# Walking robot construction kit

**What and for whom**
- A two-legged walking robot that a child of eight or over builds from a push-together kit and drives from a tablet by radio.
- Parents want a toy that teaches how machines work. Children want a creature with character.

**Goals**
- It really steps, lifting one foot at a time, and doesn't topple on a level floor.
- It turns on the spot, and it notices obstacles.
- Its arms and mouth move as it travels. Head, arms and hands can be posed by hand.
- Most of its moving parts are in view.

**Targets**
- Height to the top of the head: 250 to 350 mm, also in mid-step.
- Mass with cells: 600 g at most.
- Walking speed on fresh cells: at least 1 m a minute.
- A quarter turn within 5 seconds.
- It notices a wall from 0.5 m.
- At least two hours' walking on one set of cells.
- No single joint needs more than 50 N to push together or pull apart. No tools or glue for building.

**Must fit**
- Our existing kits: round 7.8 mm holes on a 10 mm square grid, in bars 10 mm thick.
- AA cells (IEC R6, up to 14.5 x 50.5 mm), not supplied. They are changed with a household screwdriver, and no small part may come loose.

**Use and standards**
- Dry rooms, hard level floors. It will be taken apart and rebuilt many times.
- Toy safety to EN 71-1 and IEC 62115.

**Business**
- 50,000 kits a year.
- Middle price: cost matters, but it must survive rebuilding.
- We are a toy maker with our own moulding shop, toolroom and packing lines. Regular suppliers cover turned, pressed, die-cast, wire, rubber and sheet parts, electronics, motors and fasteners.

---

## What one step asks for

I design for 510 g with cells, so the weight is 0.51 x 9.81 = 5.0 N. One foot carries all of it while the other swings. The brief gives the hole size and grid; most of the rest follows from standing on one leg.

## Walking without balancing

1. **Feet that reach under the body.** A robot with plain feet has to lean over the standing one. With the legs' inner faces 35.5 mm from the middle and the centre of mass about 150 mm up, that is a lean of some 13 degrees, and a further drive to make it. Instead, each foot has two bars that reach inward and interleave with the other foot's. The toe bar ends 19.5 mm past the middle, the heel bar 24.5 mm. Each foot stands on three points: a pad under each bar's tip and a wheel outside the heel. The middle of the robot lies inside that triangle.

2. **Two cranks per leg.** One crank and a slide would also lift a leg, but the slide would have to take the tilting moment and would rub. Two driven cranks, 60 mm apart, keep the leg upright all the way round with turning joints only. The standing leg is 40.5 mm off centre, so it pushes one crank axle and pulls the other with 5.0 x 40.5 / 60 = 3.4 N. The gear hubs and snap barbs take that.

3. **Crank radius 10 mm.** The feet move relative to each other on a circle of twice the crank radius. A lifted heel pad needs about 16.5 mm of that to pass the corner of the other heel bar. An 8 mm crank gives 16 mm and strikes; 10 mm gives 20 mm.

4. **One motor for both legs.** A motor per leg would steer too, but the legs could fall into step, and then the interleaved bars would want the same space. One gear train holds them half a turn apart.

## Enough torque from a small motor

5. **225:1 from motor to crank.** Lifting the body from level cranks takes 5.0 N x 10 mm = 50 Nmm. The walking motor is rated at 1.2 Nmm.
   - Two planetary stages (8, 22 and 52 teeth) give 7.5 x 7.5 = 56:1. A bevel pair and the 20:40 outer gears each double it.
   - The motor then needs 50 / 225 = 0.22 Nmm before friction.
   - With one planetary stage it would need 1.67 Nmm and stall. With three, the robot would walk about 0.2 m a minute.

6. **Acetal planets against nylon.** The suns and the ring are PA6, so unlike plastics slide on each other, with silicone grease. A collar on the bevel pinion bears on the gearbox snout and keeps the bevel thrust off the planets.

7. **Gears outside the frames.** The outer gears are module 1, on 20 and 30 mm centres, which fit the grid. They sit 0.5 mm off the frame, where a child can follow them.

## Turning on a heel

8. **A driven wheel at each heel.** A motor in each foot would add weight there and need a third motor. One turning motor sits behind the neck instead. Its 40:1 gearbox drives a bevel pinion and two 3 mm flexible shafts, which follow the circling legs as no rigid shaft could.

9. **Grip against slip.** The wheel carries about 1 N. Rubber at a friction of 0.6 gives 0.6 N at 88 mm from the heel pad, or 53 Nmm. The toe pad resists with about 2.3 x 0.25 x 60 = 35 Nmm. Hence slippery HDPE pads and a rubber O-ring tyre. This is with the cranks upright. Near the end of a step, with the body 10 mm further forward, it is only some 49 against 48 Nmm, so the robot may not turn there. How it stops with its cranks upright has to be worked out.

10. **The same gearbox works the mouth.** Its front end turns a large gear with a bar 10 mm off centre, and the lower jaw rides on that bar. The arms need no drive: each hangs from a shoulder pin and rides on a rounded plate on the moving leg.

## Joints for a child's hands

11. **Hollow pins with three lands.** Pins are 7.88 mm in 7.8 mm holes. A solid round pin with that interference would depend on exact sizes. A hollow one that touches on three narrow lands bends between them. I estimate 15 to 40 N for pins and about 10 N for short pegs. Pins are acetal, rods ABS.

12. **Ramped snaps on axles and cranks.** Barbs sloped both ways hold against the 3.4 N of walking and release at an estimated 20 to 35 N.

## Power, radio and hearing

13. **Three AA cells in series, 4.5 V,** in a chest box with the radio and motor driver, which are still to be drawn on the main board. Motors use 2.5 mm jacks and the head a mini-DIN, so neither kind of plug enters the other's socket.

14. **Two 16 mm ultrasonic transducers as eyes.** One sends at 40 kHz, the other hears the echo.

## Making it at 50,000 a year

- **Rods, frames:** moulded ABS, parted round the middle and cored between the holes. Slides form cross holes, sockets and peg bores.
- **Blocks, adapters, arms, fingers, jaws, pulleys, head, battery box, turning gearbox's case:** moulded ABS, with slides where a hole or groove lies across the pull.
- **Pins, axles:** moulded acetal, lying in the parting face so their gripping surfaces need no draft.
- **Gears, planet carriers, ring case:** moulded acetal or PA6. Where a gate mark passes another piece in the planetary unit, that piece has a 0.5 mm recess.
- **Lid, body plates, motor cap:** moulded polycarbonate, clear.
- **Cell contacts and springs:** stamped steel and coiled wire, nickel plated.
- **Boards:** two FR4 boards.
- **Bought:** motors, transducers, flexible shafts, O-rings, sockets, plugs and leads, dowels, screws, lid insert and washer.

## Assembly

In the factory:
1. Press the bevel pinion into the output carrier while the ring case is still open above it. Add the planets, the second carrier, the motor and the cap.
2. Build and close the turning gearbox, battery box and head.
3. Mould the ends onto the flexible shafts.

By the child:
1. Pin the cross rods to one torso frame, add the lay axle and walking unit, and press on the other frame.
2. Push the axles through and snap on the gears, cranks opposed.
3. Add the neck. Lay the head's lead over the walking unit before the turning unit goes on, because its plug won't pass afterwards.
4. Add the turning unit, mouth gear and rear drive with its flexible shafts, then the box.
5. Build the legs, with the shafts' other ends through the heel wheels, and snap the legs onto their crank pins. Add arms, jaws and head.
6. Connect the plugs and fit the cells.

## Check against the brief

- **Steps without toppling:** to be tested. The centre of mass must stay between about 11 mm in front of the crank axles and 18 mm behind them.
- **Arms and mouth move, limbs pose:** to be tested. I estimate 27 degrees at the arms, and 25 at the jaw in a full turn of its gear; these and the posing are to be tested. The jaw moves only when the turning motor runs. On a straight walk, the radio therefore runs that motor 0.3 s one way and 0.3 s back, every 2 s. Unloaded, at 94 rpm, each burst turns the mouth gear by 94 / 60 x 0.3 = 0.47 of a turn. Wherever it starts, its bar then rises or falls by at least 9 of its 20 mm, or some 25 x 9 / 20 = 11 degrees at the jaw. Starting from rest and under load, it moves less; how much has to be tested. The heel wheels run too, by up to 76 x 0.3 = 23 mm at 88 mm from the heel pad, which is 15 degrees one way and back; how far the robot then weaves has to be tested.
- **Moving parts in view:** met. Of 27 turning gears, 5 large, 5 small and 5 bevels are open, as are the shafts; the 12 in both gearboxes are hidden.
- **Height:** met, 298 mm with cranks level and 308 mm at the top of a step.
- **Mass:** met, 510 g with cells, which leaves 90 g of the 600 g for the gear guards, radio and motor driver.
- **Speed:** to be tested. Each crank turn advances 40 mm; an estimated 31 rpm gives 1.24 m a minute.
- **Quarter turn:** to be tested. The wheel runs at up to 76 mm/s and has some 140 mm to cover, about 2 s unloaded.
- **Wall at 0.5 m:** to be tested; I expect about 1 m.
- **Driven from a tablet:** not shown; the radio and its circuit have to be worked out, then tested.
- **Two hours:** to be tested. The driver limits the motor to 0.55 A; about 2 Ah at that current is 3.6 hours, less as the cells sag. The turning motor's bursts for the jaw shorten this further.
- **50 N per joint, also after many rebuilds:** to be tested. The second torso frame meets five joints at once and must be pressed on one corner at a time. A leg comes off with its two crank pins, which together may need up to 2 x 35 = 70 N. It must be pulled off one pin at a time, at up to 35 N: the pins' play of 0.4 mm in 10 mm lets the leg tilt by 60 x 0.4 / 10 = 2.4 mm, and a barb lets go within 0.5 mm.
- **No tools or glue for building:** met; every joint that the child makes is pressed, snapped or plugged. For taking apart, the anchor pins have flats that the kit's lever grips; the lever isn't in the model yet.
- **Kit grid:** missed in places. The heel rod's wheel hole is 12.5 mm from its neighbour so that the tyre meets the floor, and the legs stand 0.5 mm off the grid on the crank pins' collars. The arms' elbows and wrists and the fingers' tips lie off it too, and the flat rods are 5 mm thick. The adapters set the toe bars 5 mm outward and 1.5 mm down, and the body plates' pegs are 49.3 mm apart. Question to the buyer: may these pieces stay so, since all their holes are 7.8 mm?
- **Cell change:** met. One M2 screw stays in the lid, which slides 4.6 mm and lifts off. The largest cells, 14.5 x 50.5 mm, fit too: the bays are 14.7 mm wide and leave 3.9 mm of length for the spring.
- **Standards:** missed at the open gears. Fingers reach their meshes, where the 1.47 Nmm that the driver allows (see below) presses with 1.47 x 225 / 20 = 16.5 N. Clear guards must keep fingers out of the meshes. At the outer gears they fit only in front and behind, as the legs pass 1 mm outside; whether a finger can be hurt from that side has to be tested. How the guards are held has to be worked out: on the left, the lay axle's gear overlaps the frame holes nearest the meshes. All else in the standards is to be tested.
- **Middle price:** not costed; pieces, moulds and packing have to be costed for 50,000 kits a year before release.

The weakest point is friction. Greased, the walking motor needs an estimated 0.8 Nmm. If friction outside the gearbox rises to 0.3, it could need 1.35 Nmm. I take 0.45 A for the rated 1.2 Nmm, so a driver set to that current would let it stall. Rather than slow the walk, the driver allows 0.55 A, for about 1.2 x 0.55 / 0.45 = 1.47 Nmm. That is only 9% above an estimate, so it doesn't yet rule out a stall: the friction has to be measured, as have the added heat, drain and force at the gears.

## What is to be done next

The model that follows has no gear guards, radio, motor driver or lever yet. These points hold up its release, as do the open sums and tests above.

1. Shield the gears.
2. Get the buyer's answer on the grid.
3. Draw the radio, motor driver and lever.

design.py (build123d, millimetres) builds the pieces and their assembly, and ends with product, the parts list, where each made piece names the folder of its shop programs. Its other words: bodies: what moves as one, the first standing still; joins: how the copies of a body hold; joints: a tree, each at 0 in the pose drawn; flexible: thin and springy; loops: pins that close a linkage; couples: gears, screws, belts and cables; followers: pushed along until they touch; cables: drawn only; order: each copy with the way it comes from, and how far; show: about six seconds of the product at work; set: formed after fitting; yearly: how many are made in a year; spec: the ratings, loads, sizes and flows of such a product; turn: leaves its place by turning. Part 1 of 3:

FILE: design.py
"""Two-legged walking robot, built from a push-together construction kit."""
from collections import defaultdict
from math import acos, atan, atan2, cos, degrees, hypot, pi, radians, sin, tan

from build123d import *


# The kit's system
GRID = 10
HALF = GRID / 2
HOLE, PEG, JOURNAL, PEG_BORE = 7.8, 7.88, 7.4, 5.4
RELIEF, OFF_CENTRE = 0.15, 0.4  # pins and pegs grip on three lands, and their wall springs between them: 10 to 40 N in or out
PEG_LONG, FOOT_PEG, SOCKET_DEEP, LEAD_IN = 5, 7.5, 8.5, 0.4
RING, POCKET_DEEP = 9.8, 2.5
DRAFT, KIT_DRAFT, WALL, PLAY = 0.6, 1, 1.5, 0.3
SLOPE = tan(radians(DRAFT))
GATE_SUNK = 0.5  # room for a gate's vestige where another piece runs past it
PEG_LAND, HOLE_LAND, EASED = 2.9, 2.2, tan(radians(KIT_DRAFT))  # pegs and holes are parallel so far, and then drafted too little to lose their grip
RIB, GRIP, FLANK_PLAY, CROSS_DEEP = 2, 0.02, 0.05, 7  # cross axles: a bore is tight on the ribs' tips and free on their flanks; a blind one's depth
DAMP_GRIP = 0.08  # the grip of a PA6 bore on an acetal axle: the bore grows 0.06 in room air
ANCHOR_PIN, LONG_PIN, JAW_TUBE, TUBE = 14, 22, 30, 7.86
GATE_FLAT = 2.4  # the length of the flat that a jaw tube is gated on
WAIST, WAIST_LONG = 7, 6  # an anchor pin's two flats, which the kit's lever grips
PIN_HEAD, HEAD_THICK, STEM, STEM_LONG, JOINT_LONG = 9, 1, 4, 6.6, GRID + 2 * PLAY
SEAT, HUB_LONG, BARB, RAMP, BARB_LONG = 6.6, 7.8, 0.35, 0.3, 2  # sprung ends of axles and pins, ramped both ways: 20 to 35 N pulls them out
SCREW, PILOT, SCREW_HOLE, BOSS = 2.2, 1.7, 2.5, 4.8  # ISO 7049 ST2.2

# Gears
BIG_TEETH, SMALL_TEETH, GEAR_WIDE, GEAR_GAP = 40, 20, 9, 0.5
RIM_BACK = 0.5  # a large gear's rim stands back from the frame, so that its hub takes the end thrust
CENTRES = (BIG_TEETH + SMALL_TEETH) / 2
CRANK, SHORT_CRANK, CRANK_BAR = 10, 8, 36
CRANKS = (CRANK, 0), (0, CRANK), (-SHORT_CRANK, 0), (0, -CRANK)
BEVEL_PINION, BEVEL_WHEEL, BEVEL_BACK, BEVEL_BLANK, BEVEL_SHANK = 12, 24, 8.6, 24.6, 32
BEVEL_COLLAR = 9
FINE, SHIFT, PINION = 0.5, 0.4, 9  # gearboxes: module, profile shift, pinion teeth
WHEEL, OUTPUT = 27, 40
SUN, PLANET, ANNULUS, SUN_SHIFT = 8, 22, 52, 0.5
ANNULUS_TIP, ANNULUS_ROOT = 12.5, 13.4  # radii
ORBIT = FINE * (SUN + PLANET) / 2
HUB, MOTOR_SHAFT = 10, 2

# Stance
TORSO_X, REAR_Y = 20, 20
LEG_X = TORSO_X + GEAR_GAP + GEAR_WIDE + HEAD_THICK + GRID
PAD, TOE_PAD, ADAPTER = 12, 1.5, 1.5
SOLE_Z = TOE_PAD + ADAPTER + HALF
TYRE_CORD, GROOVE, GROOVE_DEEP, PULLEY_WIDE = 3, 25, 1.4, 5.3  # the groove stretches an O-ring 23 x 3 by 9%
WHEEL_Z = GROOVE / 2 + TYRE_CORD
CRANK_Z = SOLE_Z + 7 * GRID
DRIVE_Z = CRANK_Z + CENTRES
COLLAR_Z = CRANK_Z + 11 * GRID
SHOULDER_Z, MOUTH_Z, JAW_Z = COLLAR_Z + 20, COLLAR_Z + 40, COLLAR_Z + 70
TURN_Y, SHAFT_X = 60, TORSO_X + HALF + PLAY
LONG_AXLE, SHORT_AXLE, STUB = 69, 28, PULLEY_WIDE + JOINT_LONG + GEAR_WIDE
SHAFT_BEVEL_END = SHAFT_X - STUB + GEAR_WIDE - HUB_LONG
SHAFT_GRIP, FLEXIBLE_SHAFT, SHEATH_END = 7.5, 3, 11
FERRULE, FERRULE_ENDS, CRIMP, CRIMP_LONG = 4, (1.2, 6.2), 3.2, 2
SPACER = 11, TORSO_X - HALF - BEVEL_BACK - PLAY

# Arms and plates
TAB = 2
ELBOW, ELBOW_HIGH, WRIST = (46, 32, 15.5), 12.6, (92, 10, 20)
FINGER_REACH, FINGER_RISE, KNUCKLE = 42, 15.5, (23.5, 34.5)
PLATE_LUGS, LUG_THICK, PLATE_PEGS, PLATE_SEAT = (0, 30), 4.4, ((3, 39), (50, 24)), -7
PLATE_ROWS = {-13: ((-5, 9), (16, 7.3), (30, 3), (50, -4.5)),
              30: ((-5, 11), (12, 8.5), (22, 5), (41, -3.5)),
              72: ((-5, 8), (4, 5.5), (8, 3.5), (26, -6))}
PLATE_EDGE = (-11.5, -2.5), (40, -2.5), (48, 7), (53, 13), (67, 21)
PLATE_BULGE, PLATE_CORNER, PLATE_CAM, CAM_ROUND = (30, 37.5), (-8, 45), (-11.5, 16), 0.9

# Head and jaws
HEAD_WIDE, HEAD_HIGH, HEAD_LONG, HEAD_WALL, HEAD_AT = 58, 30.5, 42, 2, (0, 9, 24.5)
EYE_X, EYE, EYE_MOUTH, EYE_DEEP = 13.5, 12.5, 19, 3
CROWN = 21.5, 28, 1
HEAD_SOCKETS = [(x, HALF - HEAD_AT[2], HEAD_AT[1]) for x in (-GRID, GRID)]
SOUNDER, SOUNDER_LONG, SOUNDER_PINS = 16, 12, 10
BOARD_THICK, LEAD_HOLE, SENSOR_LEAD = 1.6, 1.2, 3.5
HEAD_BOARD, HEAD_SCREWS, HEAD_LEAD, LEAD_PADS = (49, 23), ((0, 7), (0, -3)), (17, 3), -9.2
HEAD_BOARD_Z = HEAD_LONG - EYE_DEEP - 1 - SOUNDER_LONG
UPPER_JAW = (0, -56), (10.5, -55), (20.5, -51.5), (28.5, -46), (29.3, -35), (29.6, -24), (29.8, -14), (29.9, -4)
LOWER_JAW = (5, -53.5), (15.5, -51.5), (25.5, -46.5), (28.5, -36), (31, -24), (34, -13), (36, -4)
JAW_EYE, JAW_THICK, TOOTH, UPPER_EYES, LOWER_EYES = 13, 4.2, 6, (25.6, 30), (30.3, 37.5)

# Battery and radio box
BOX_WIDE, BOX_HIGH, BOX_DEEP, BOX_ROUND, BOX_AT = 50, 91, 19.5, 4, (0, -19.5, CRANK_Z + HALF)
BAY, BAY_PITCH, BAY_FLOOR, BAY_RIM = (6, 61.3), 15.6, 3, 16.5  # for IEC R6 cells, 14.5 x 50.5
CELL, CELL_LONG = 14.3, 50.3
CELL_Z = BAY_FLOOR + CELL / 2
STRIP, CONTACT_WIDE, CONTACT_HIGH, TAIL, TAIL_LONG = 0.46, 11, 13, 3, 4
SPRING, SPRING_WIRE, SPRING_FREE = 6, 0.5, 7.5
SPRING_FITTED = BAY[1] - BAY[0] - 2 * STRIP - CELL_LONG
SOCKET_X, SOCKET_Y, SOCKET, SOCKET_PINS = 15, 74.5, 8.6, 5
JACK, JACK_LONG, TWIN_HOLE = 2.5, 11, 2.6  # the motors' 2.5 mm jack plugs; the hole that pinches a motor's lead
DIN, DIN_BORE, DIN_LONG, DIN_SOCKET = 9.5, 8.5, 6, 12.5  # the sensor's 4-pin mini-DIN: neither kind of plug enters the other's socket
SIDE_PEGS, SIDE_PEG_Z = (35, 55), 11
LID_TABS, LID_END, LID_SCREW_Z = (-BAY_PITCH / 2, BAY_PITCH / 2), BAY[1] - PLAY, 11
LID_GUIDES, LID_SLIDE, DETENT, DETENT_ROUND = (21, 55), 4.6, 0.3, 4
GUIDE_Z = BAY_RIM - 2.5
LID_SCREW, LID_SCREW_LONG, LID_THREAD, LID_WAIST, LID_HOLE = 2, 6, 2.2, 1.4, 2.2  # captive screw M2 x 6
RETAINER, RETAINER_THICK = 4, 0.5  # the washer that keeps that screw in the lid
INSERT, INSERT_LONG, INSERT_SUNK = 3, 3, 2  # heat-set insert M2 x 3
BOARD, BOARD_Y, BOARD_Z = (45, 25), 76.2, 4.4
BOARD_SCREWS, FLOOR_SCREWS = ((-19, 85), (19, 85)), ((-12, 3), (12, 3))
POSTS, CELL_LEADS = (15, 65), 66
SOCKET_HIGH = BOX_DEEP - WALL - BOARD_Z - BOARD_THICK

# Walking motor unit, planetary 56:1
UNIT_WIDE, UNIT_AT = 29.4, (0, REAR_Y, DRIVE_Z + BEVEL_SHANK - CROSS_DEEP)
SNOUT, NOSE, RING_Z, PLANET_WIDE, CARRIER, PLANET_PIN = 11, 8, 10, 2.8, 1.5, 2.4
CARRIER_WIDE, MOTOR_PLATE = 22, 26.8
PLANET_GATE, GATE_TRACK, CARRIER_RECESS = 1.9, 5.2, 4.4  # a planet's gate from its axis, the groove that it runs in, and the room for the pinion's gate
STAGE = PLANET_WIDE + CARRIER + 0.3
PLATE_Z = RING_Z + STAGE + PLANET_WIDE + 0.2
CAN_Z = PLATE_Z + 2
CAN, CAN_FLATS, CAN_LONG, CAN_TABS, MOTOR_BOSS = 20.1, 15.1, 25, 3, 6.15  # motor size 130
UNIT_PEGS, UNIT_SCREWS = (15, 35), ((11.3, 11.3), (-11.3, -11.3))

# Turning motor unit, spur 40:1
CASE_WIDE, CASE_LONG, CASE_DEEP, CASE_SPLIT, CASE_MID = 30, 50.5, 30, 8, -10.25
MOTOR_AT, MOTOR_Z, SCREW_PAD = (0, -21), 13.2, 0.8  # the pads let the screws go 2 into the motor
DISC, DISC_LONG, DISC_TABS = 24.4, 12.3, 2.5  # motor size 300
MOTOR_SCREWS = [(way * 8.5 * cos(radians(5)), MOTOR_AT[1] + way * 8.5 * sin(radians(5))) for way in (1, -1)]
LEVELS, WHEEL_WIDE, DOWEL = (9.3, 6.5, 3.7), 2.5, 1.5
CLUSTER_LONG = LEVELS[0] - LEVELS[1] + WHEEL_WIDE
BRIDGE, BRIDGE_Z, END_PLAY, RUNNING = 25.4, 12, 0.15, 0.2  # the bridge centres the motor and holds the tops of both pins
PIN_HOLE, PIN_SLOT = DOWEL + 0.03, 0.4  # the slot takes up the scatter of the pins' distance
HUB_END, NECK_JOURNAL, BEARING_LONG = CASE_DEEP - WALL - END_PLAY, 9.4, 2.8
CASE_SCREWS, CASE_KEYS = ((11.6, 11.6), (-11.6, -32.1)), (3, -26)
CASE_PEGS, COVER_PEGS, CASE_LEAD = ((-10, 0), (10, 0)), ((-10, 10), (10, 10), (0, -30)), (10.8, -31.3)

HEAD_TURN, UPPER_JAW_UP, LOWER_JAW_DOWN, MOUTH_TURN = 10, 12, 11.8, 15
SPUR_SWING, FLANK_SWING, FLANK_GAP, SHIN_SWING = 28, {1: 9, -1: 12}, {1: 2, -1: 0}, {1: -2, -1: -7}
SHOULDER, FLAT_ROD, UPPER_ARM, SHOULDER_PLATE = {1: 53.1, -1: 42.5}, {1: 26, -1: 22}, {1: -25.5, -1: 7}, 54
WRIST_BEND, WRIST_ROLL = {1: 7, -1: 10}, {1: 35, -1: 43}
FINGERS = {1: (-7, 31, -2), -1: (-24, 25, -12)}
ARM_SWING, JAW_SWING = {1: (-64, 7), -1: (-66, 17)}, (-9.5, 36)
POSES = {"head": (-66, 65), "right upper arm": (-34, 26), "left upper arm": (-57, 77), "right wrist": (-64, 90), "left wrist": (-86, 50),
         "right inner finger": (-172, 10), "right outer finger": (-34, 148), "left inner finger": (-27, 155), "left outer finger": (-154, 28)}

X, Y, Z = Vector(1, 0, 0), Vector(0, 1, 0), Vector(0, 0, 1)
UP = Align.CENTER, Align.CENTER, Align.MIN


def frame(origin, x=X, z=Z):
    return Location(Plane(origin, x, z))


def polar(radius, angle, about=(0, 0)):
    return about[0] + radius * cos(radians(angle)), about[1] + radius * sin(radians(angle))


def bearing(a, b):
    return degrees(atan2(b[1] - a[1], b[0] - a[0]))


STEP, LAST_STEP = FINE * (PINION + WHEEL) / 2, FINE * (PINION + OUTPUT) / 2
FIRST_PIN = polar(STEP, 116, MOTOR_AT)
SPAN = hypot(*FIRST_PIN)
SECOND_PIN = polar(LAST_STEP, bearing((0, 0), FIRST_PIN) + degrees(acos((SPAN**2 + LAST_STEP**2 - STEP**2) / (2 * SPAN * LAST_STEP))))


# Features that many pieces share

def turned(*profile):
    """A solid of revolution about Z from (radius, z) corners."""
    with BuildPart() as body:
        with BuildSketch(Plane.XZ):
            Polygon(*profile, align=None)
        revolve(axis=Axis.Z)
    return body.part


def post(across, start, end):
    """A round boss or core pin that narrows by its draft from start to end."""
    return turned((0, start), (across / 2, start), (across / 2 - abs(end - start) * SLOPE, end), (0, end))


def block(wide, long, start, end, corner=0.5):
    """A rounded rectangle that narrows by its draft from start to end."""
    with BuildPart() as body:
        with BuildSketch(Plane.XY.offset(start)):
            RectangleRounded(wide, long, corner)
        extrude(amount=end - start, taper=DRAFT)
    return body.part


def shank(profile, across=PEG, draft=0):
    """A turned pin or peg of that diameter, cut down to three lands with a shallow relief between them."""
    top = max(z for r, z in profile)
    with BuildPart() as pin:
        add(turned(*profile))
        with BuildSketch(Plane.XY.offset(top)):
            Circle(GRID)
            for angle in (0, 120, 240):
                with Locations(polar(OFF_CENTRE, angle)):
                    Circle(across / 2 - RELIEF + OFF_CENTRE, mode=Mode.INTERSECT)
        extrude(amount=-top - 1, taper=-draft, mode=Mode.INTERSECT)
    return pin.part


def peg(root=0.0, long=PEG_LONG):
    """A hollow peg, standing on z = 0, that grips a kit hole over nearly all its length."""
    r, bore, start = PEG / 2, PEG_BORE / 2, long - PEG_LONG
    foot = [(r + start * EASED, -root), (r, start)] if start else [(r, -root)]
    return shank([(bore, -root), *foot, (r, start + PEG_LAND), (r - (PEG_LONG - LEAD_IN - PEG_LAND) * EASED, long - LEAD_IN), (r - LEAD_IN, long), (bore + 0.1, long)],
                 draft=DRAFT)


def kit_hole(long):
    """A hole along Z, drafted toward both mouths."""
    r, mouth = HOLE / 2, HOLE / 2 + (long / 2 - HOLE_LAND) * EASED
    return turned((0, -long / 2), (mouth, -long / 2), (r, -HOLE_LAND), (r, HOLE_LAND), (mouth, long / 2), (0, long / 2))


def cross(start, end, across=JOURNAL, rib=RIB):
    """The section of the kit's axles, along Z."""
    with BuildPart() as bar:
        with BuildSketch(Plane.XY.offset(start)):
            Rectangle(GRID, rib)
            Rectangle(rib, GRID)
            Circle(across / 2, mode=Mode.INTERSECT)
        extrude(amount=end - start)
    return bar.part


def cross_bore(start, end, across=JOURNAL, grip=GRIP):
    return cross(start, end, across - grip, RIB + FLANK_PLAY)


def sprung_end():
    """An axle's end, from its shoulder at z = 0: the cross drives the gear, and one rib ends in two fingers that click out behind the hub."""
    r, root = SEAT / 2, 4
    with BuildPart() as end:
        add(cross(root, GEAR_WIDE, SEAT))
        Box(RIB, GRID, GEAR_WIDE, align=UP, mode=Mode.INTERSECT)
        add(cross(0, root, SEAT))
        with BuildSketch(Plane.XZ):
            Polygon((2, root), (r - 0.15, root), (r - 0.15, HUB_LONG), (r + BARB, HUB_LONG + RAMP), (r - 0.15, GEAR_WIDE), (2, GEAR_WIDE), align=None)
            mirror(about=Plane.YZ)
        extrude(amount=(RIB - PLAY) / 2, both=True)
    return end.part


def snap_stem(across, long, wide, slot, solid, barb=BARB):
    """A stem under z = 0, solid at its root and then split, whose two barbs click out behind a hole that is so long."""
    r, tip = across / 2, -long - BARB_LONG
    with BuildPart() as stem:
        add(turned((0, tip), (r - 0.3, tip), (r + barb, -long - RAMP - 0.3), (r + barb, -long - RAMP), (r - 0.1, -long), (0, -long)))
        Box(GRID, wide, 4 * GRID, mode=Mode.INTERSECT)
        add(turned((0, tip), (r - 0.5, tip), (r, -long), (r, 0), (0, 0)))
        with Locations((0, 0, tip)):
            Box(slot, GRID, -tip - solid, align=UP, mode=Mode.SUBTRACT)
    return stem.part


def flank(teeth, module, shift=0.0, root=None, tip=None, thinner=0.1):
    """(radius, half the tooth's angle) at root, start of the involute, its middle and tip; 20 degrees."""
    pressure, pitch = radians(20), module * teeth / 2
    base = pitch * cos(pressure)
    root = root or pitch - (1.25 - shift) * module
    tip = tip or pitch + min(1 + shift, 1.2) * module
    start = max(base, root + 0.1 * module)
    roll = lambda r: tan(angle := acos(min(base / r, 1))) - angle
    half = lambda r: degrees((pi / 2 + 2 * shift * tan(pressure) - thinner) / teeth + roll(pitch) - roll(r))
    return [(root, half(start) + degrees(0.1 * (start - root) / root))] + [(r, half(r)) for r in (start, (start + tip) / 2, tip)]


def toothed(teeth, side):
    """A wheel's outline from one flank; a tooth lies on +X."""
    up, down = ([polar(r, way * half) for r, half in side] for way in (-1, 1))
    lines = (up[0], up[1]), (up[3], down[3]), (down[1], down[0]), (down[0], polar(side[0][0], 360 / teeth - side[0][1]))
    tooth = [Edge.make_line(*ends) for ends in lines] + [Edge.make_three_point_arc(*points[1:]) for points in (up, down)]
    return Face(Wire([edge.rotate(Axis.Z, 360 * k / teeth) for k in range(teeth) for edge in tooth]))


def fine_wheel(teeth, start, end):
    shift = {PINION: SHIFT, SUN: SUN_SHIFT, PLANET: -SUN_SHIFT}.get(teeth, -SHIFT)
    outline = toothed(teeth, flank(teeth, FINE, shift))
    return Solid.extrude(Pos(0, 0, start) * outline, Z * (end - start))


def cone_of_teeth(outline, *levels):
    """Teeth through (z, scale) sections."""
    return Solid.make_loft([Pos(0, 0, z) * outline.outer_wire().scale(size, about=(0, 0, 0)) for z, size in levels], ruled=True)


def bevel_teeth(teeth, mate, shift, start, end):
    """Module 1 teeth that run to an apex at the origin, from z = start to end."""
    cone, reach = atan2(teeth, mate), hypot(teeth, mate) / 2
    virtual = teeth / cos(cone)
    side = [(end * tan(cone + atan((r - virtual / 2) / reach)), half / cos(cone)) for r, half in flank(virtual, 1, shift)]
    return cone_of_teeth(toothed(teeth, side), (start, start / end), (end, 1))

# Rods and frames

def make_lattice(*rows, rounded=False, pegs=(), flat=False, drop=0.0):
    """A rod or frame from a map of its cells: o is a hole through the face, | and - holes through the side,
    < > v sockets in the end. pegs: (column, row, direction). A flat rod is half as high, and cored from above only. drop lengthens the first pitch."""
    cells = {(GRID * i - drop * (i == 0), GRID * j): kind for j, row in enumerate(rows) for i, kind in enumerate(row) if kind != " "}
    long, wide = GRID * len(rows[0]) + drop, GRID * len(rows)
    middle = (long - GRID) / 2 - drop, (wide - GRID) / 2
    holes = [at for at, kind in cells.items() if kind == "o"]
    tubes = [(frame((*at, 0), Z, {"|": Y, "-": X, "<": X, ">": -X, "v": Y}[kind]), kind in "|-") for at, kind in cells.items() if kind != "o"]
    rim, high = GRID - HOLE, HALF if flat else GRID
    with BuildPart() as rod:
        with BuildSketch():
            with Locations(middle):
                SlotOverall(long, wide) if rounded else RectangleRounded(long, wide, 0.5)
        extrude(amount=high / 2, both=True, taper=KIT_DRAFT)
        if len(rows) > 1:
            with BuildSketch():
                with Locations(middle):
                    Rectangle(long - 2 * GRID, wide - 2 * GRID)
            extrude(amount=high / 2, both=True, taper=-KIT_DRAFT, mode=Mode.SUBTRACT)
        with BuildSketch(mode=Mode.PRIVATE) as pockets:  # cored between the holes
            with Locations(middle):
                SlotOverall(long - rim, wide - rim) if rounded else Rectangle(long - rim, wide - rim)
                if len(rows) > 1:
                    Rectangle(long - 2 * GRID + rim, wide - 2 * GRID + rim, mode=Mode.SUBTRACT)
            with Locations(*holes):
                Circle(RING / 2, mode=Mode.SUBTRACT)
            webs = [(x + dx / 2, y + dy / 2) for x, y in holes for dx, dy in ((GRID, 0), (0, GRID)) if (x + dx, y + dy) in holes]
            if webs:
                with Locations(*webs):
                    Rectangle(4, 4, mode=Mode.SUBTRACT)
        cores = [Solid.extrude_taper(Pos(0, 0, high / 2) * face, Z * -POCKET_DEEP, KIT_DRAFT) for face in pockets.faces() if face.area > 2]
        add(cores if flat else cores + [core.mirror(Plane.XY) for core in cores], mode=Mode.SUBTRACT)
        for axis, through in tubes:
            with Locations(axis * Pos(0, 0, -4.2)):
                Cylinder(RING / 2, 8.4 if through else 12, align=UP)
        for axis, through in tubes:
            with Locations(axis * Pos(0, 0, -HALF)):
                Cylinder(HOLE / 2, GRID if through else SOCKET_DEEP, align=UP, mode=Mode.SUBTRACT)
        for i, j, way in pegs:
            with Locations(frame(Vector(GRID * i, GRID * j) + way * HALF, Z, way)):
                add(peg(0.2))
        with Locations(*holes):
            add(kit_hole(GRID), mode=Mode.SUBTRACT)
    return rod.part


def make_torso_frame():
    return make_lattice("o" * 11, "o         o", "o" * 11, pegs=((10, 0, X), (10, 1, X)))


def make_neck_frame():
    return make_lattice("ooooo", *["o   o"] * 3, "ooooo", pegs=((0, 0, -Y), (4, 0, -Y), (0, 4, Y), (4, 4, Y)))


def make_drive_frame():
    return make_lattice("v|||v", "o   o", "-   -", "o   o", "ooooo")


def make_cross_rod():
    return make_lattice("<o>")


def make_collar_rod():
    return make_lattice("oo>")


def make_five_rod():
    return make_lattice("ooooo")


def make_jaw_rod():
    return make_lattice("<ooo>")


def make_leg_rod():
    return make_lattice("<" + "|o" * 7, pegs=((14, 0, X),))


def make_ankle_rod():
    return make_lattice("o|o|o", pegs=((0, 0, -X),))


def make_heel_rod():  # the wheel's hole lies low, so that the tyre meets the floor
    return make_lattice("ooooo", drop=SOLE_Z + GRID - WHEEL_Z)

def make_foot_rod():
    return make_lattice("o" * 7, rounded=True)


def make_flat_rod():  # its smooth underside rides on a flank plate
    return make_lattice("o" * 7, rounded=True, flat=True)


def make_palm_rod():
    return make_lattice("ooo", rounded=True)


# Pins, axles and small connectors

def make_tube(long, across=PEG):
    r, bore = across / 2, PEG_BORE / 2
    return shank([(bore, 0), (r - LEAD_IN, 0), (r, LEAD_IN), (r, long - LEAD_IN), (r - LEAD_IN, long), (bore, long), (bore - long / 2 * SLOPE, long / 2)], across)


def make_anchor_pin():
    with BuildPart() as pin:
        add(make_tube(ANCHOR_PIN))
        with Locations((0, 0, ANCHOR_PIN / 2)):
            with GridLocations(0, WAIST + 1, 1, 2):
                Box(PEG, 1, WAIST_LONG, mode=Mode.SUBTRACT)
    return pin.part


def make_long_pin():
    return make_tube(LONG_PIN)


def make_jaw_tube():  # a lighter fit, as it goes through two pieces at once
    with BuildPart() as tube:
        add(make_tube(JAW_TUBE, TUBE))
        with Locations((-TUBE / 2, 0, JAW_TUBE / 2)):  # the gate's flat lies between two lands, inside the lower jaw's eye
            Box(2 * GATE_SUNK, TUBE, GATE_FLAT, mode=Mode.SUBTRACT)
    return tube.part


def crank_stem():
    return snap_stem(STEM + GRIP, STEM_LONG, 2.6, 1.8, 2)


def make_crank_bar():
    """The stem snaps into the gear in the mouth, and the lower jaw rides on the bar."""
    r = STEM / 2
    with BuildPart() as bar:
        add(turned((0, 0), (JOURNAL / 2, 0), (JOURNAL / 2, WALL), (r, WALL + 0.5), (r, CRANK_BAR - 0.5), (r - 0.5, CRANK_BAR), (0, CRANK_BAR)))
        add(crank_stem())
    return bar.part


def make_crank_pin():
    """The stem snaps into a gear. A leg snaps over the split journal and turns on it; the collar holds it clear of the gear's hub and bosses."""
    long, bore = GRID + PLAY / 2, 4.4
    with BuildPart() as pin:
        add([make_dowel(PIN_HEAD, 0, HEAD_THICK), crank_stem()])
        with Locations(frame((0, 0, HEAD_THICK), X, -Z)):
            add(snap_stem(JOURNAL, long, 4, bore, 4, BARB + (HOLE - JOURNAL) / 2))
        add(post(bore - 0.4, HEAD_THICK + long, WALL), mode=Mode.SUBTRACT)
    return pin.part


def make_joint_pin():
    """The stem snaps through the neck frame, and an arm swings on the journal."""
    top = JOINT_LONG + HEAD_THICK
    with BuildPart() as pin:
        add(turned((0, 0), (JOURNAL / 2, 0), (JOURNAL / 2, JOINT_LONG), (PIN_HEAD / 2, JOINT_LONG), (PIN_HEAD / 2, top), (0, top)))
        add(snap_stem(TUBE, GRID, 4, 4.4, 3))
        add([post(PEG_BORE, end, 0) for end in (top, -GRID - 3)], mode=Mode.SUBTRACT)
    return pin.part


def make_pad(thick):
    with BuildPart() as pad:
        add(turned((0, -thick), (PAD / 2 - 0.7, -thick), (PAD / 2, 0.7 - thick), (PAD / 2, 0), (0, 0)))
        add(peg())
    return pad.part


def make_toe_pad():
    return make_pad(TOE_PAD)


def make_heel_pad():
    return make_pad(TOE_PAD + ADAPTER)


def make_adapter():
    """Its upper peg is long, to bear the toe bar's leverage across the hole."""
    with BuildPart() as adapter:
        with BuildSketch(Plane.XY.offset(ADAPTER / 2)):
            SlotOverall(2 * GRID, GRID)
        extrude(amount=ADAPTER / 2, both=True, taper=5)
        with Locations((0, 0, ADAPTER)):
            add(peg(long=FOOT_PEG))
        with Locations(frame((-HALF, 0, 0), X, -Z), frame((HALF, 0, 0), X, -Z)):
            add(peg())
    return adapter.part


def make_corner_block(socket):
    """A cube with a tab and a peg that points down at the origin; a socket in its end, or a hole across it."""
    with BuildPart() as corner:
        with BuildSketch():
            Circle(HALF)
            with Locations((0, -1.5 * HALF)):
                RectangleRounded(GRID, 3 * HALF, 1)
            with Locations((0, -HALF / 2)):
                Rectangle(GRID, HALF)
        extrude(amount=TAB)
        with Locations((0, -GRID)):
            add(block(GRID, GRID, 0, TAB - GRID, 1))
        with Locations(frame((0, 0, 0), X, -Z)):
            add(peg())
        with Locations(frame((0, -3 * HALF, TAB - HALF), X, Y) if socket else frame((-HALF, -GRID, TAB - HALF), Y, X)):
            Cylinder(HOLE / 2, SOCKET_DEEP if socket else GRID, align=UP, mode=Mode.SUBTRACT)
    return corner.part


def make_shoulder_block():
    return make_corner_block(False)


def make_wrist_block():
    return make_corner_block(True)


def make_long_axle():
    shoulder = LONG_AXLE / 2 - GEAR_WIDE
    with BuildPart() as axle:
        add(cross(-shoulder, shoulder))
        with Locations((0, 0, shoulder), frame((0, 0, -shoulder), X, -Z)):
            add(sprung_end())
    return axle.part


def make_short_axle():
    with BuildPart() as axle:
        add([cross(0, SHORT_AXLE - GEAR_WIDE), Pos(0, 0, SHORT_AXLE - GEAR_WIDE) * sprung_end()])
    return axle.part


def make_shaft_ferrule():
    """The end of a bought flexible shaft: a brass ferrule crimped square on the steel core, and the start of the sheath."""
    start, end = FERRULE_ENDS
    with BuildPart() as ferrule:
        add([make_dowel(FERRULE, start, end), make_dowel(FLEXIBLE_SHAFT, end, SHEATH_END)])
        with BuildSketch(Plane.XY.offset((start + end) / 2)):
            Circle(FERRULE)
            Rectangle(CRIMP, CRIMP, mode=Mode.SUBTRACT)
        extrude(amount=CRIMP_LONG / 2, both=True, mode=Mode.SUBTRACT)
    return ferrule.part


def shaft_end_body():
    with BuildPart() as end:
        add(turned((0, 0), (4.5, 0), (4.5, 2), (4, 2.5), (4, SHAFT_GRIP), (0, SHAFT_GRIP)))
        add([cross(GEAR_WIDE - STUB, 0), frame((0, 0, GEAR_WIDE - STUB), X, -Z) * sprung_end()])
        with Locations((0, 0, 2)):
            with PolarLocations(3.9, 4):  # finger ribs
                Box(1.4, 1.6, SHAFT_GRIP - 2, align=UP)
    return end.part


def make_shaft_end():
    """Moulded over a ferrule, whose crimp takes the torque and the pull; its cross stub points to -Z."""
    return shaft_end_body() - make_shaft_ferrule()


def make_spacer():
    across, long = SPACER
    return turned((HOLE / 2, 0), (across / 2, 0), (across / 2, long), (HOLE / 2, long))


def make_pulley():
    """Its outer face, with a ring groove and four holes, looks along -Z."""
    rim, half = GROOVE / 2 + GROOVE_DEEP, PULLEY_WIDE / 2
    with BuildPart() as pulley:
        add(turned((0, -half), (7, -half), (7, 1.2 - half), (8.5, 1.2 - half), (8.5, -half), (rim, -half), (rim, half),
                   (11, half), (11, 0), (6.7, 0), (6.7, half), (0, half)))
        add([make_tyre(), cross_bore(-half, half)], mode=Mode.SUBTRACT)
        with PolarLocations(5, 4, 45):
            Cylinder(0.75, PULLEY_WIDE, mode=Mode.SUBTRACT)
    return pulley.part


# Gears of the kit

def make_large_gear():
    with BuildPart() as gear:
        add(cone_of_teeth(toothed(BIG_TEETH, flank(BIG_TEETH, 1)), (RIM_BACK, 1), (4.5, 1), (8.5, 0.82)))
        add(turned((0, 0), (17, 0), (16.6, 3), (0, 3)), mode=Mode.SUBTRACT)
        add(turned((0, 5.5), (13.8, 5.5), (14, 8.5), (0, 8.5)), mode=Mode.SUBTRACT)
        add([post(HUB, 4, 0), post(HUB, 4, GEAR_WIDE)])
        with Locations(*CRANKS):
            add([post(STEM + 2.4, 4, end) for end in (GEAR_WIDE - STEM_LONG, GEAR_WIDE)])
            Cylinder(STEM / 2, GEAR_WIDE, align=UP, mode=Mode.SUBTRACT)
        add([cross_bore(0, GEAR_WIDE, SEAT), cross(HUB_LONG, GEAR_WIDE, JOURNAL + PLAY, RIB + PLAY)], mode=Mode.SUBTRACT)  # stepped for the axle's barbs
    return gear.part


def make_small_gear():
    with BuildPart() as gear:
        add(cone_of_teeth(toothed(SMALL_TEETH, flank(SMALL_TEETH, 1)), (0, 1), (5.5, 1), (GEAR_WIDE, 0.78)))
        add(turned((4.9, 0), (7.2, 0), (7, 5), (5.1, 5)), mode=Mode.SUBTRACT)
        add(turned((0, HUB_LONG), (5.2, HUB_LONG), (5.5, GEAR_WIDE), (0, GEAR_WIDE)), mode=Mode.SUBTRACT)
        add(cross_bore(0, GEAR_WIDE, SEAT), mode=Mode.SUBTRACT)
    return gear.part


def make_bevel(bore, hub_end):
    with BuildPart() as wheel:
        add(bevel_teeth(BEVEL_WHEEL, BEVEL_PINION, -0.3, 3, BEVEL_BACK))
        add(turned((0, 3), (8.2, 3), (BEVEL_BLANK / 2, 5), (BEVEL_BLANK / 2, BEVEL_BACK), (0, BEVEL_BACK)), mode=Mode.INTERSECT)
        add(turned((5, 3), (8.3, 3), (7.5, 5.6), (5.1, 5.6)), mode=Mode.SUBTRACT)
        add(post(HUB - 0.2, 5, hub_end))
        add(cross_bore(hub_end, BEVEL_BACK, bore), mode=Mode.SUBTRACT)
    return wheel.part


def make_bevel_wheel():
    return make_bevel(JOURNAL, 3)


def make_shaft_bevel():
    """Its hub reaches to the barbs of a shaft end."""
    return make_bevel(SEAT, SHAFT_BEVEL_END)


def make_bevel_pinion():
    """Its collar bears on the walking unit's snout, and keeps the teeth's thrust off the planets and the motor."""
    with BuildPart() as pinion:
        add(bevel_teeth(BEVEL_PINION, BEVEL_WHEEL, 0.3, 8.5, BEVEL_WHEEL / 2))
        add(make_dowel(BEVEL_COLLAR, BEVEL_WHEEL / 2, BEVEL_SHANK - CROSS_DEEP - SNOUT))
        add(cross(BEVEL_WHEEL / 2, BEVEL_SHANK))
        add(post(4, 8.5, BEVEL_WHEEL / 2), mode=Mode.SUBTRACT)  # cored under the teeth
    return pinion.part


# Arms, fingers and plates

def make_arm(hand):
    """Two three-hole ends, joined by H-section bars that rise over an elbow; hand is 1 or -1."""
    ends = (0, GRID, HALF), WRIST
    corners = (0, 1.5), (3, 1.5), (3.1, 4.7), (4.75, 4.7), (4.85, 0)
    upper = [*((-y, z) for y, z in corners[:0:-1]), *corners[1:]]
    section = [*upper, *((y, -z) for y, z in upper[-2:0:-1])]
    with BuildPart() as arm:
        for (x, y, z), inward in zip(ends, (1, -1)):
            with Locations(frame((x, y - GRID, z), Y)):
                add(make_palm_rod())
            root = Vector(x + inward * (HALF - 1), y + 1, z)
            with BuildSketch(frame(root, Y, X)):
                Polygon(*section, align=None)
            extrude(amount=(Vector(ELBOW) - root).length, dir=Vector(ELBOW) - root)
        with Locations(ELBOW):
            add(turned((0, -ELBOW_HIGH / 2), (5.3, -ELBOW_HIGH / 2), (5.6, 0), (5.3, ELBOW_HIGH / 2), (0, ELBOW_HIGH / 2)))
            add(kit_hole(ELBOW_HIGH), mode=Mode.SUBTRACT)
    return arm.part if hand > 0 else arm.part.mirror(Plane.YZ)


def make_right_arm():
    return make_arm(1)


def make_left_arm():
    return make_arm(-1)


def make_finger():
    """Lies on its side: the root eye stands on the origin along Y, the tip eye further along X and higher."""
    reach, rise, middle = FINGER_REACH, FINGER_RISE, (KNUCKLE[0] - 0.5, KNUCKLE[1] - 13)
    with BuildPart() as finger:
        with BuildSketch():
            Polygon((-6, 0), (4, 0), (reach - 14, rise), (reach + 6, rise), (reach + 6, rise + GRID), (reach - 10, rise + GRID), KNUCKLE,
                    (HALF, GRID), (-6, GRID), align=None)
        extrude(amount=HALF, both=True, taper=DRAFT)
        with BuildSketch(Plane.XZ):
            with Locations((reach / 2, 0)):
                SlotCenterToCenter(reach, GRID)
        extrude(amount=-KNUCKLE[1], mode=Mode.INTERSECT)
        for way in (1, -1):  # cored to a web from both sides
            with BuildSketch(Plane.XY.offset(way * HALF)):
                Polygon((5.5, 2.4), (reach - 14.3, rise + 1.3), (reach - 5.5, rise + 1.3), (reach - 5.5, rise + 8.7), (reach - 10.6, rise + 8.7),
                        (KNUCKLE[0] + 0.1, KNUCKLE[1] - 2), (5.5, 8.5), align=None)
            extrude(amount=-way * 4, taper=DRAFT, mode=Mode.SUBTRACT)
        with Locations(middle):
            add([post(GRID + 0.4, 0, way * HALF) for way in (1, -1)])
            add(kit_hole(GRID), mode=Mode.SUBTRACT)
        with Locations(frame((0, 0, 0), X, Y), frame((reach, rise, 0), X, Y)):
            Cylinder(HOLE / 2, GRID, align=UP, mode=Mode.SUBTRACT)
    return finger.part


def plate_skin(top, bottom):
    """What lies between two depths under the plate's creased face."""
    return Solid.make_loft([Wire.make_polygon([(x, y, z - top) for y, z in row] + [(x, y, z - bottom) for y, z in row[::-1]]) for x, row in PLATE_ROWS.items()])


def make_plate(hand):
    """A curved shield with two eyes on its straight edge and two pegs on the other; hand is 1 or -1.
    Its short edge is one rounded arc, the cam that an arm rides on."""
    with BuildPart() as plate:
        for x in PLATE_LUGS:
            with BuildSketch(Plane.XZ):
                with Locations((x, 0)):
                    Circle(HALF)
                    Polygon((-HALF, 0), (HALF, 0), (HALF + 0.3, 12), (-HALF - 0.3, 12), align=None)
                    Circle(HOLE / 2, mode=Mode.SUBTRACT)
            extrude(amount=LUG_THICK / 2, both=True)
        add(block(100, LUG_THICK, 12, -6), mode=Mode.INTERSECT)
        with Locations(*(frame((x, y, PLATE_SEAT), X, -Z) for x, y in PLATE_PEGS)):
            add([turned((PEG_BORE / 2, 0), (4.5, 0), (4.9, -GRID), (PEG_BORE / 2 - 0.2, -GRID)), peg()])
        add(plate_skin(WALL / 2, 30), mode=Mode.INTERSECT)
        add(plate_skin(0, WALL))
        with BuildSketch():
            with BuildLine():
                Polyline(*PLATE_EDGE)
                ThreePointArc(PLATE_EDGE[-1], PLATE_BULGE, PLATE_CORNER)
                ThreePointArc(PLATE_CORNER, PLATE_CAM, PLATE_EDGE[0])
            make_face()
        extrude(amount=20, both=True, mode=Mode.INTERSECT)
        rim = [edge for edge in plate.faces().sort_by(Axis.X)[0].edges() if edge.length > 2 * WALL]
        fillet([edge for edge in rim if not plate.part.is_inside(edge @ 0.5 + (0.2, 0, WALL / 2))], CAM_ROUND)  # its outer edges
    return plate.part if hand > 0 else plate.part.mirror(Plane.YZ)


def make_right_plate():
    return make_plate(1)


def make_left_plate():
    return make_plate(-1)


# Head

def make_jaw(plan, deep, rear, eyes, bore):
    """A U-shaped band below z = 0 with a tooth on each facet, and an eye on the X axis at each end."""
    line = [Vector(-x, y) for x, y in plan[::-1] if x] + [Vector(x, y) for x, y in plan]
    wide, long = plan[-1][0], -plan[0][1]
    inset = lambda by, z: [Vector(p.X * (1 - by / wide), p.Y + by * (p.Y - plan[-1][1]) / -long + by / 20, z) for p in line]
    outer, inner = inset(0, 0), inset(JAW_THICK, 0)
    with BuildPart() as jaw:
        add(Solid.make_loft([Wire.make_polygon(outer + inner[::-1]), Wire.make_polygon(inset(1.2, -deep) + inset(JAW_THICK - 0.3, -deep)[::-1])], ruled=True))
        with BuildSketch(Plane.YZ):  # the band rises toward the eyes
            Polygon((GRID - long, -deep - 0.5), (-12, -rear), (0, -JAW_EYE / 2 + 1), (0, -20), (GRID - long, -20), align=None)
        extrude(amount=40, both=True, mode=Mode.SUBTRACT)
        for k in range(1, len(line) - 2):
            base = outer[k], outer[k + 1], inner[k + 1], inner[k]
            point = (base[0] + base[1]) * 0.42 + (base[2] + base[3]) * 0.08
            rise = Z * TOOTH * (-point.Y / long) ** 0.8  # shorter toward the hinge, so that the mouth shuts
            add(Solid.make_loft([Wire.make_polygon(base), Wire.make_polygon([point + (p - point) * 0.12 + rise for p in base])], ruled=True))
        for way in (1, -1):
            with Locations(frame((way * sum(eyes) / 2, 0, 0), Y, X)):
                add(jaw_eye(eyes[1] - eyes[0]))
        Cylinder(bore / 2, 100, rotation=(0, 90, 0), mode=Mode.SUBTRACT)
    return jaw.part


def jaw_eye(thick):
    with BuildPart() as eye:
        with BuildSketch(Plane.XZ):
            Rectangle(JAW_EYE + 1, thick)
        extrude(amount=JAW_EYE / 2 + 1, both=True, taper=DRAFT)
        Cylinder(JAW_EYE / 2, thick + 1, mode=Mode.INTERSECT)
    return eye.part


def make_upper_jaw():
    return make_jaw(UPPER_JAW, 5.5, 5.6, UPPER_EYES, HOLE)


def make_lower_jaw():  # swings free on the tubes
    return make_jaw(LOWER_JAW, 15, 10.5, LOWER_EYES, TUBE + PLAY)


def head_body(wall, start):
    """The head's outside, or with a wall its room: two lobes with a chamfered face, a nose notch and a sunk crown."""
    front, r = HEAD_LONG - wall, HEAD_HIGH / 2 - wall
    with BuildPart() as body:
        with BuildSketch(Plane.XY.offset(start)):
            SlotOverall(HEAD_WIDE - 2 * wall, 2 * r)
        extrude(amount=front - start, taper=1)
        chamfer(body.edges().group_by(Axis.Z)[-1], 2.2 - wall / 2)
        lift = wall * 1.5
        add(Solid.make_loft([Wire.make_polygon([(0, top + lift, z), (-wide - lift, -18, z), (wide + lift, -18, z)])
                             for z, top, wide in ((HEAD_LONG + 1, -6, 11), (HEAD_LONG - 9 - wall, -17, 1))]), mode=Mode.SUBTRACT)
        with BuildSketch(Plane.XY.offset(start)):
            with Locations((0, r)):
                Rectangle(CROWN[0] + 2 * wall, 2 * CROWN[2])
        extrude(amount=HEAD_LONG + 1 if wall else CROWN[1], taper=-1, mode=Mode.SUBTRACT)
    return body.part

def make_head_shell():
    """Open at the back, z = 0; the face looks along +Z."""
    seat = HEAD_BOARD_Z + SOUNDER_LONG
    with BuildPart() as shell:
        add(head_body(0, 0))
        add(head_body(HEAD_WALL, -1), mode=Mode.SUBTRACT)
        with Locations((-EYE_X, 0), (EYE_X, 0)):
            add(turned((0, seat), (SOUNDER / 2 + 0.5, seat), (EYE_MOUTH / 2 + 0.8, HEAD_LONG - 1), (0, HEAD_LONG - 1)))
            add(turned((0, seat), (EYE / 2, seat), (EYE / 2, HEAD_LONG - EYE_DEEP), (EYE_MOUTH / 2, HEAD_LONG), (0, HEAD_LONG)), mode=Mode.SUBTRACT)
        with Locations(*HEAD_SCREWS):
            add(post(BOSS + 0.2, HEAD_LONG - 1, HEAD_BOARD_Z))
            add(post(PILOT, HEAD_BOARD_Z, HEAD_BOARD_Z + 8), mode=Mode.SUBTRACT)
        with Locations(*(frame(at, X, Y) for at in HEAD_SOCKETS)):
            add(post(GRID + 0.6, 5.5, 0))
            Cylinder(HOLE / 2, 8, align=UP, mode=Mode.SUBTRACT)
    return shell.part


def make_head_back():
    top = HEAD_BOARD_Z - BOARD_THICK
    with BuildPart() as back:
        with BuildSketch():
            SlotOverall(HEAD_WIDE, HEAD_HIGH)
        extrude(amount=-HEAD_WALL, taper=3)
        with Locations((0, HEAD_HIGH / 2)):
            Box(CROWN[0], 2 * CROWN[2], GRID, mode=Mode.SUBTRACT)
        with Locations(*HEAD_SCREWS):  # hollow posts clamp the board
            add(post(8, 0, top))
            add(post(5.4, -HEAD_WALL, top - WALL), mode=Mode.SUBTRACT)
            Cylinder(SCREW_HOLE / 2, 2 * top, mode=Mode.SUBTRACT)
        with Locations(HEAD_LEAD):  # a collar pinches the lead
            add(post(6.5, 0, 3))
            Cylinder(SENSOR_LEAD / 2 - 0.1, 6, mode=Mode.SUBTRACT)
    return back.part


def make_head_board():
    with BuildPart() as board:
        with BuildSketch():
            SlotOverall(*HEAD_BOARD)
            with Locations(*HEAD_SCREWS):
                Circle(SCREW_HOLE / 2, mode=Mode.SUBTRACT)
            with Locations((-EYE_X, 0), (EYE_X, 0)):
                with GridLocations(SOUNDER_PINS, 0, 2, 1):
                    Circle(LEAD_HOLE / 2, mode=Mode.SUBTRACT)
        extrude(amount=BOARD_THICK)
    return board.part


def make_transducer():
    with BuildPart() as can:
        add(turned((0, 0), (SOUNDER / 2, 0), (SOUNDER / 2, SOUNDER_LONG), (6.3, SOUNDER_LONG), (6.3, SOUNDER_LONG - 0.5),
                   (3.5, SOUNDER_LONG - 0.5), (0, SOUNDER_LONG - 2)))
        with Locations((0, 0, -3)):
            with GridLocations(SOUNDER_PINS, 0, 2, 1):
                Cylinder(0.5, 3, align=UP)
    return can.part


# Battery and radio box: the back rim lies on z = 0, the bottom edge on y = 0

def box_block(x0, x1, y0, y1, start, end, corner=0.5):
    return Pos((x0 + x1) / 2, (y0 + y1) / 2) * block(x1 - x0, y1 - y0, start, end, corner)


CONTACTS = ((-BAY_PITCH, BAY[0], 1, False), (-BAY_PITCH / 2, BAY[1], -1, True), (BAY_PITCH / 2, BAY[0], 1, True), (BAY_PITCH, BAY[1], -1, False))


def peg_reliefs():
    # under each side peg the wall is drafted the other way, for the steel that forms the peg's underside
    return [box_block(*sorted((way * (BOX_WIDE / 2 - 0.3), way * BOX_WIDE)), y - 4.5, y + 4.5, 0, SIDE_PEG_Z) for way in (1, -1) for y in SIDE_PEGS]

def lid_slots():
    return [Pos(x, BAY[1] + WALL / 2, BAY_RIM) * Box(5.4, WALL + 0.6, 4, align=UP, mode=Mode.PRIVATE) for x in LID_TABS]


def detents(stops, grow, top):
    """Shallow round ridges that reach into both side walls of the bays."""
    x = BOX_WIDE / 2 - WALL - 0.2 + DETENT - DETENT_ROUND
    return [Pos(way * x, y) * make_dowel(2 * (DETENT_ROUND + grow), GUIDE_Z - 4 * grow, top) for way in (1, -1) for y in stops]


def make_box_body():
    side, room = BOX_WIDE / 2, BOX_WIDE / 2 - WALL
    with BuildPart() as box:
        add(box_block(-side, side, 0, BOX_HIGH, 0, BOX_DEEP, BOX_ROUND))
        fillet(box.edges().group_by(Axis.Z)[-1], 2)
        with Locations((0, BAY[1], BAY_RIM)):  # step for the lid
            Box(60, 70, 5, align=(Align.CENTER, Align.MAX, Align.MIN), mode=Mode.SUBTRACT)
        add(box_block(-room + 0.2, room - 0.2, BAY[0] - 0.14, BAY[1] + 0.14, BAY_RIM, BAY_FLOOR), mode=Mode.SUBTRACT)
        add(box_block(-room, room, WALL, BOX_HIGH - WALL, 0, BAY_FLOOR - WALL, BOX_ROUND - WALL), mode=Mode.SUBTRACT)
        add(box_block(-room, room, BAY[1] + WALL, BOX_HIGH - WALL, 0, BOX_DEEP - WALL, BOX_ROUND - WALL), mode=Mode.SUBTRACT)
        for x0, x1 in ((-room + 1.5, -14.4), (-9.6, -INSERT), (INSERT, 9.6), (14.4, room - 1.5)):  # cored between the screw bosses
            add(box_block(x0, x1, WALL, BAY[0] - WALL, 0, BAY_RIM - 2), mode=Mode.SUBTRACT)
        for x in (-BAY_PITCH / 2 - 0.1, BAY_PITCH / 2 + 0.1):  # three bays 14.7 wide, and a groove in the end wall in line with each rib
            add(box_block(x - 0.6, x + 0.6, BAY[0] + 1.2, BAY[1] - 1.2, BAY_FLOOR, BAY_RIM - WALL, 0.2))
            with Locations((x, BAY[0] / 2, BAY_RIM)):
                Box(4, BAY[0] + 1, 2, mode=Mode.SUBTRACT)
        with BuildSketch(Plane.YZ):  # the ribs stand high only at their ends
            Polygon((BAY[0] + 3, BAY_RIM), (BAY[0] + 9, CELL_Z), (BAY[1] - 9, CELL_Z), (BAY[1] - 3, BAY_RIM), align=None)
        extrude(amount=BAY_PITCH, both=True, mode=Mode.SUBTRACT)
        add(detents((LID_GUIDES[0], LID_GUIDES[0] - LID_SLIDE), 0.05, BAY_RIM), mode=Mode.SUBTRACT)  # the lid clicks in shut, and where it lifts off
        with Locations(*((x, y + way * (STRIP + 0.2) / 2, BAY_FLOOR / 2) for x, y, way, bridge in CONTACTS)):
            Box(TAIL + 0.2, STRIP + 0.2, BAY_FLOOR, mode=Mode.SUBTRACT)
        add(lid_slots() + peg_reliefs(), mode=Mode.SUBTRACT)
        with Locations(*BOARD_SCREWS):
            add(post(BOSS + 0.2, BOX_DEEP - 1, BOARD_Z + BOARD_THICK))
            add(post(PILOT, BOARD_Z + BOARD_THICK, BOARD_Z + 10), mode=Mode.SUBTRACT)
        with Locations(*FLOOR_SCREWS):
            add(post(BOSS, BAY_FLOOR, 0))
            add(post(PILOT, 0, 7), mode=Mode.SUBTRACT)
        with Locations((0, SOCKET_Y, BOX_DEEP)):
            Cylinder(DIN / 2 + 0.2, 2 * WALL, mode=Mode.SUBTRACT)
            with GridLocations(2 * SOCKET_X, 0, 2, 1):
                Cylinder(SOCKET / 2 + 0.2, 2 * WALL, mode=Mode.SUBTRACT)
        with Locations(frame((0, 0, LID_SCREW_Z), X, Y)):
            Cylinder(RETAINER / 2 + 0.2, INSERT_SUNK, align=UP, mode=Mode.SUBTRACT)
            Cylinder(INSERT / 2, INSERT_SUNK + INSERT_LONG, align=UP, mode=Mode.SUBTRACT)
            Cylinder(LID_SCREW / 2 + 0.1, BAY[0] + 0.2, align=UP, mode=Mode.SUBTRACT)
        with Locations(*(frame((way * side, y, SIDE_PEG_Z), Z, X * way) for way in (1, -1) for y in SIDE_PEGS)):
            add(turned((0, -0.5), (2.2, -0.5), (2.2, 3), (PEG / 2, 3), (PEG / 2, PEG_LONG), (0, PEG_LONG)))
    return box.part


def make_box_back():
    reach = BOX_AT[1] + HALF
    with BuildPart() as back:
        add(box_block(-BOX_WIDE / 2, BOX_WIDE / 2, 0, BOX_HIGH, 0, -WALL, BOX_ROUND))
        with Locations(*((way * BOX_WIDE / 2, y) for way in (1, -1) for y in SIDE_PEGS)):  # notches in the seam
            Box(2, 9, 2 * WALL, mode=Mode.SUBTRACT)
        with Locations(*BOARD_SCREWS, (-7.5, CELL_LEADS), (7.5, CELL_LEADS)):  # the board lies on four posts
            add(post(4.2, 0, BOARD_Z))
        with Locations(*BOARD_SCREWS, *FLOOR_SCREWS):
            add(post(SCREW_HOLE + 0.1, BOARD_Z, -WALL), mode=Mode.SUBTRACT)
        with Locations(*(frame((0, y, reach), X, -Z) for y in POSTS)):  # stand-offs
            add([turned((PEG_BORE / 2, 0), (4.5, 0), (5, reach + WALL), (PEG_BORE / 2 - 0.2, reach + WALL)), peg()])
    return back.part


def make_lid():
    side = BOX_WIDE / 2
    inner, outer = side - WALL - 1.4, side - WALL - PLAY
    with BuildPart() as lid:
        add(detents(LID_GUIDES[:1], 0, BAY_RIM))
        Box(2 * outer - 1, 2 * BOX_HIGH, 2 * BOX_DEEP, mode=Mode.SUBTRACT)
        with Locations((0, LID_GUIDES[0])):
            Box(BOX_WIDE, 4, 2 * BOX_DEEP, mode=Mode.INTERSECT)
        add(box_block(-side, side, -WALL - 0.1, BOX_HIGH, BAY_RIM, BOX_DEEP, BOX_ROUND))
        fillet(lid.edges().group_by(Axis.Z)[-1], 1.5)
        add(box_block(WALL - side, side - WALL, -0.1, BOX_HIGH, BAY_RIM, BOX_DEEP - WALL, BOX_ROUND - WALL), mode=Mode.SUBTRACT)
        split(bisect_by=Plane.XZ.offset(-LID_END), keep=Keep.TOP)
        for x in LID_TABS:
            add(box_block(x - 2.5, x + 2.5, BAY[1] - 3, BAY[1] + 4, BAY_RIM + 0.25, BOX_DEEP - WALL - 0.25))
            add(box_block(x - 2.5, x + 2.5, BAY[1] - 3, LID_END, BAY_RIM + 1, BOX_DEEP - 1))
        for way, y in ((way, y) for way in (1, -1) for y in LID_GUIDES):  # four guides run inside the side walls
            add(box_block(*sorted((way * inner, way * outer)), y - 2.5, y + 2.5, BAY_RIM, GUIDE_Z, 0.3))
            add(box_block(*sorted((way * inner, way * (side - 1))), y - 2.5, y + 2.5, BAY_RIM, BOX_DEEP - 1, 0.3))
        add(box_block(-4, 4, -WALL - 0.1, 0, BAY_RIM + 0.2, LID_SCREW_Z - 3.5, 0.3))  # tongue for the screw
        with Locations(frame((0, 0, LID_SCREW_Z), X, Y)):
            Cylinder(LID_HOLE / 2, 4, mode=Mode.SUBTRACT)
    return lid.part


def contact_outline(bridge):
    side = CONTACT_WIDE / 2 + bridge * BAY_PITCH / 2
    half = (TAIL / 2, -TAIL_LONG, 0.5), (TAIL / 2, 0.5, 0.5), (side, 0.5, 1), (side, CONTACT_HIGH, 1)
    return [*half, *((-x, y, radius) for x, y, radius in half[::-1])]


def make_contact(bridge, bent=True):
    """A rigid plate whose tail goes through the floor of the bay, and is bent over behind it."""
    corners = contact_outline(bridge)
    with BuildPart() as contact:
        with BuildSketch() as outline:
            Polygon(*(corner[:2] for corner in corners), align=None)
            for x, y, radius in corners:
                fillet(outline.vertices().sort_by_distance((x, y, 0))[0], radius)
        extrude(amount=STRIP)
        if bent:
            split(bisect_by=Plane.XZ.offset(WALL), keep=Keep.BOTTOM)
            with Locations((0, -WALL)):
                Box(TAIL, STRIP, TAIL_LONG - WALL, align=(Align.CENTER, Align.MAX, Align.MIN))
            fillet(contact.edges().filter_by(Axis.X).group_by(Axis.Y)[0].sort_by(Axis.Z)[0], STRIP - 0.06)
    return contact.part


def make_bridge_contact():
    return make_contact(True)


def make_end_contact():
    return make_contact(False)


def make_cell_spring():
    r = SPRING / 2
    return turned((r - SPRING_WIRE, 0), (r, 0), (r, SPRING_FITTED), (r - SPRING_WIRE, SPRING_FITTED))
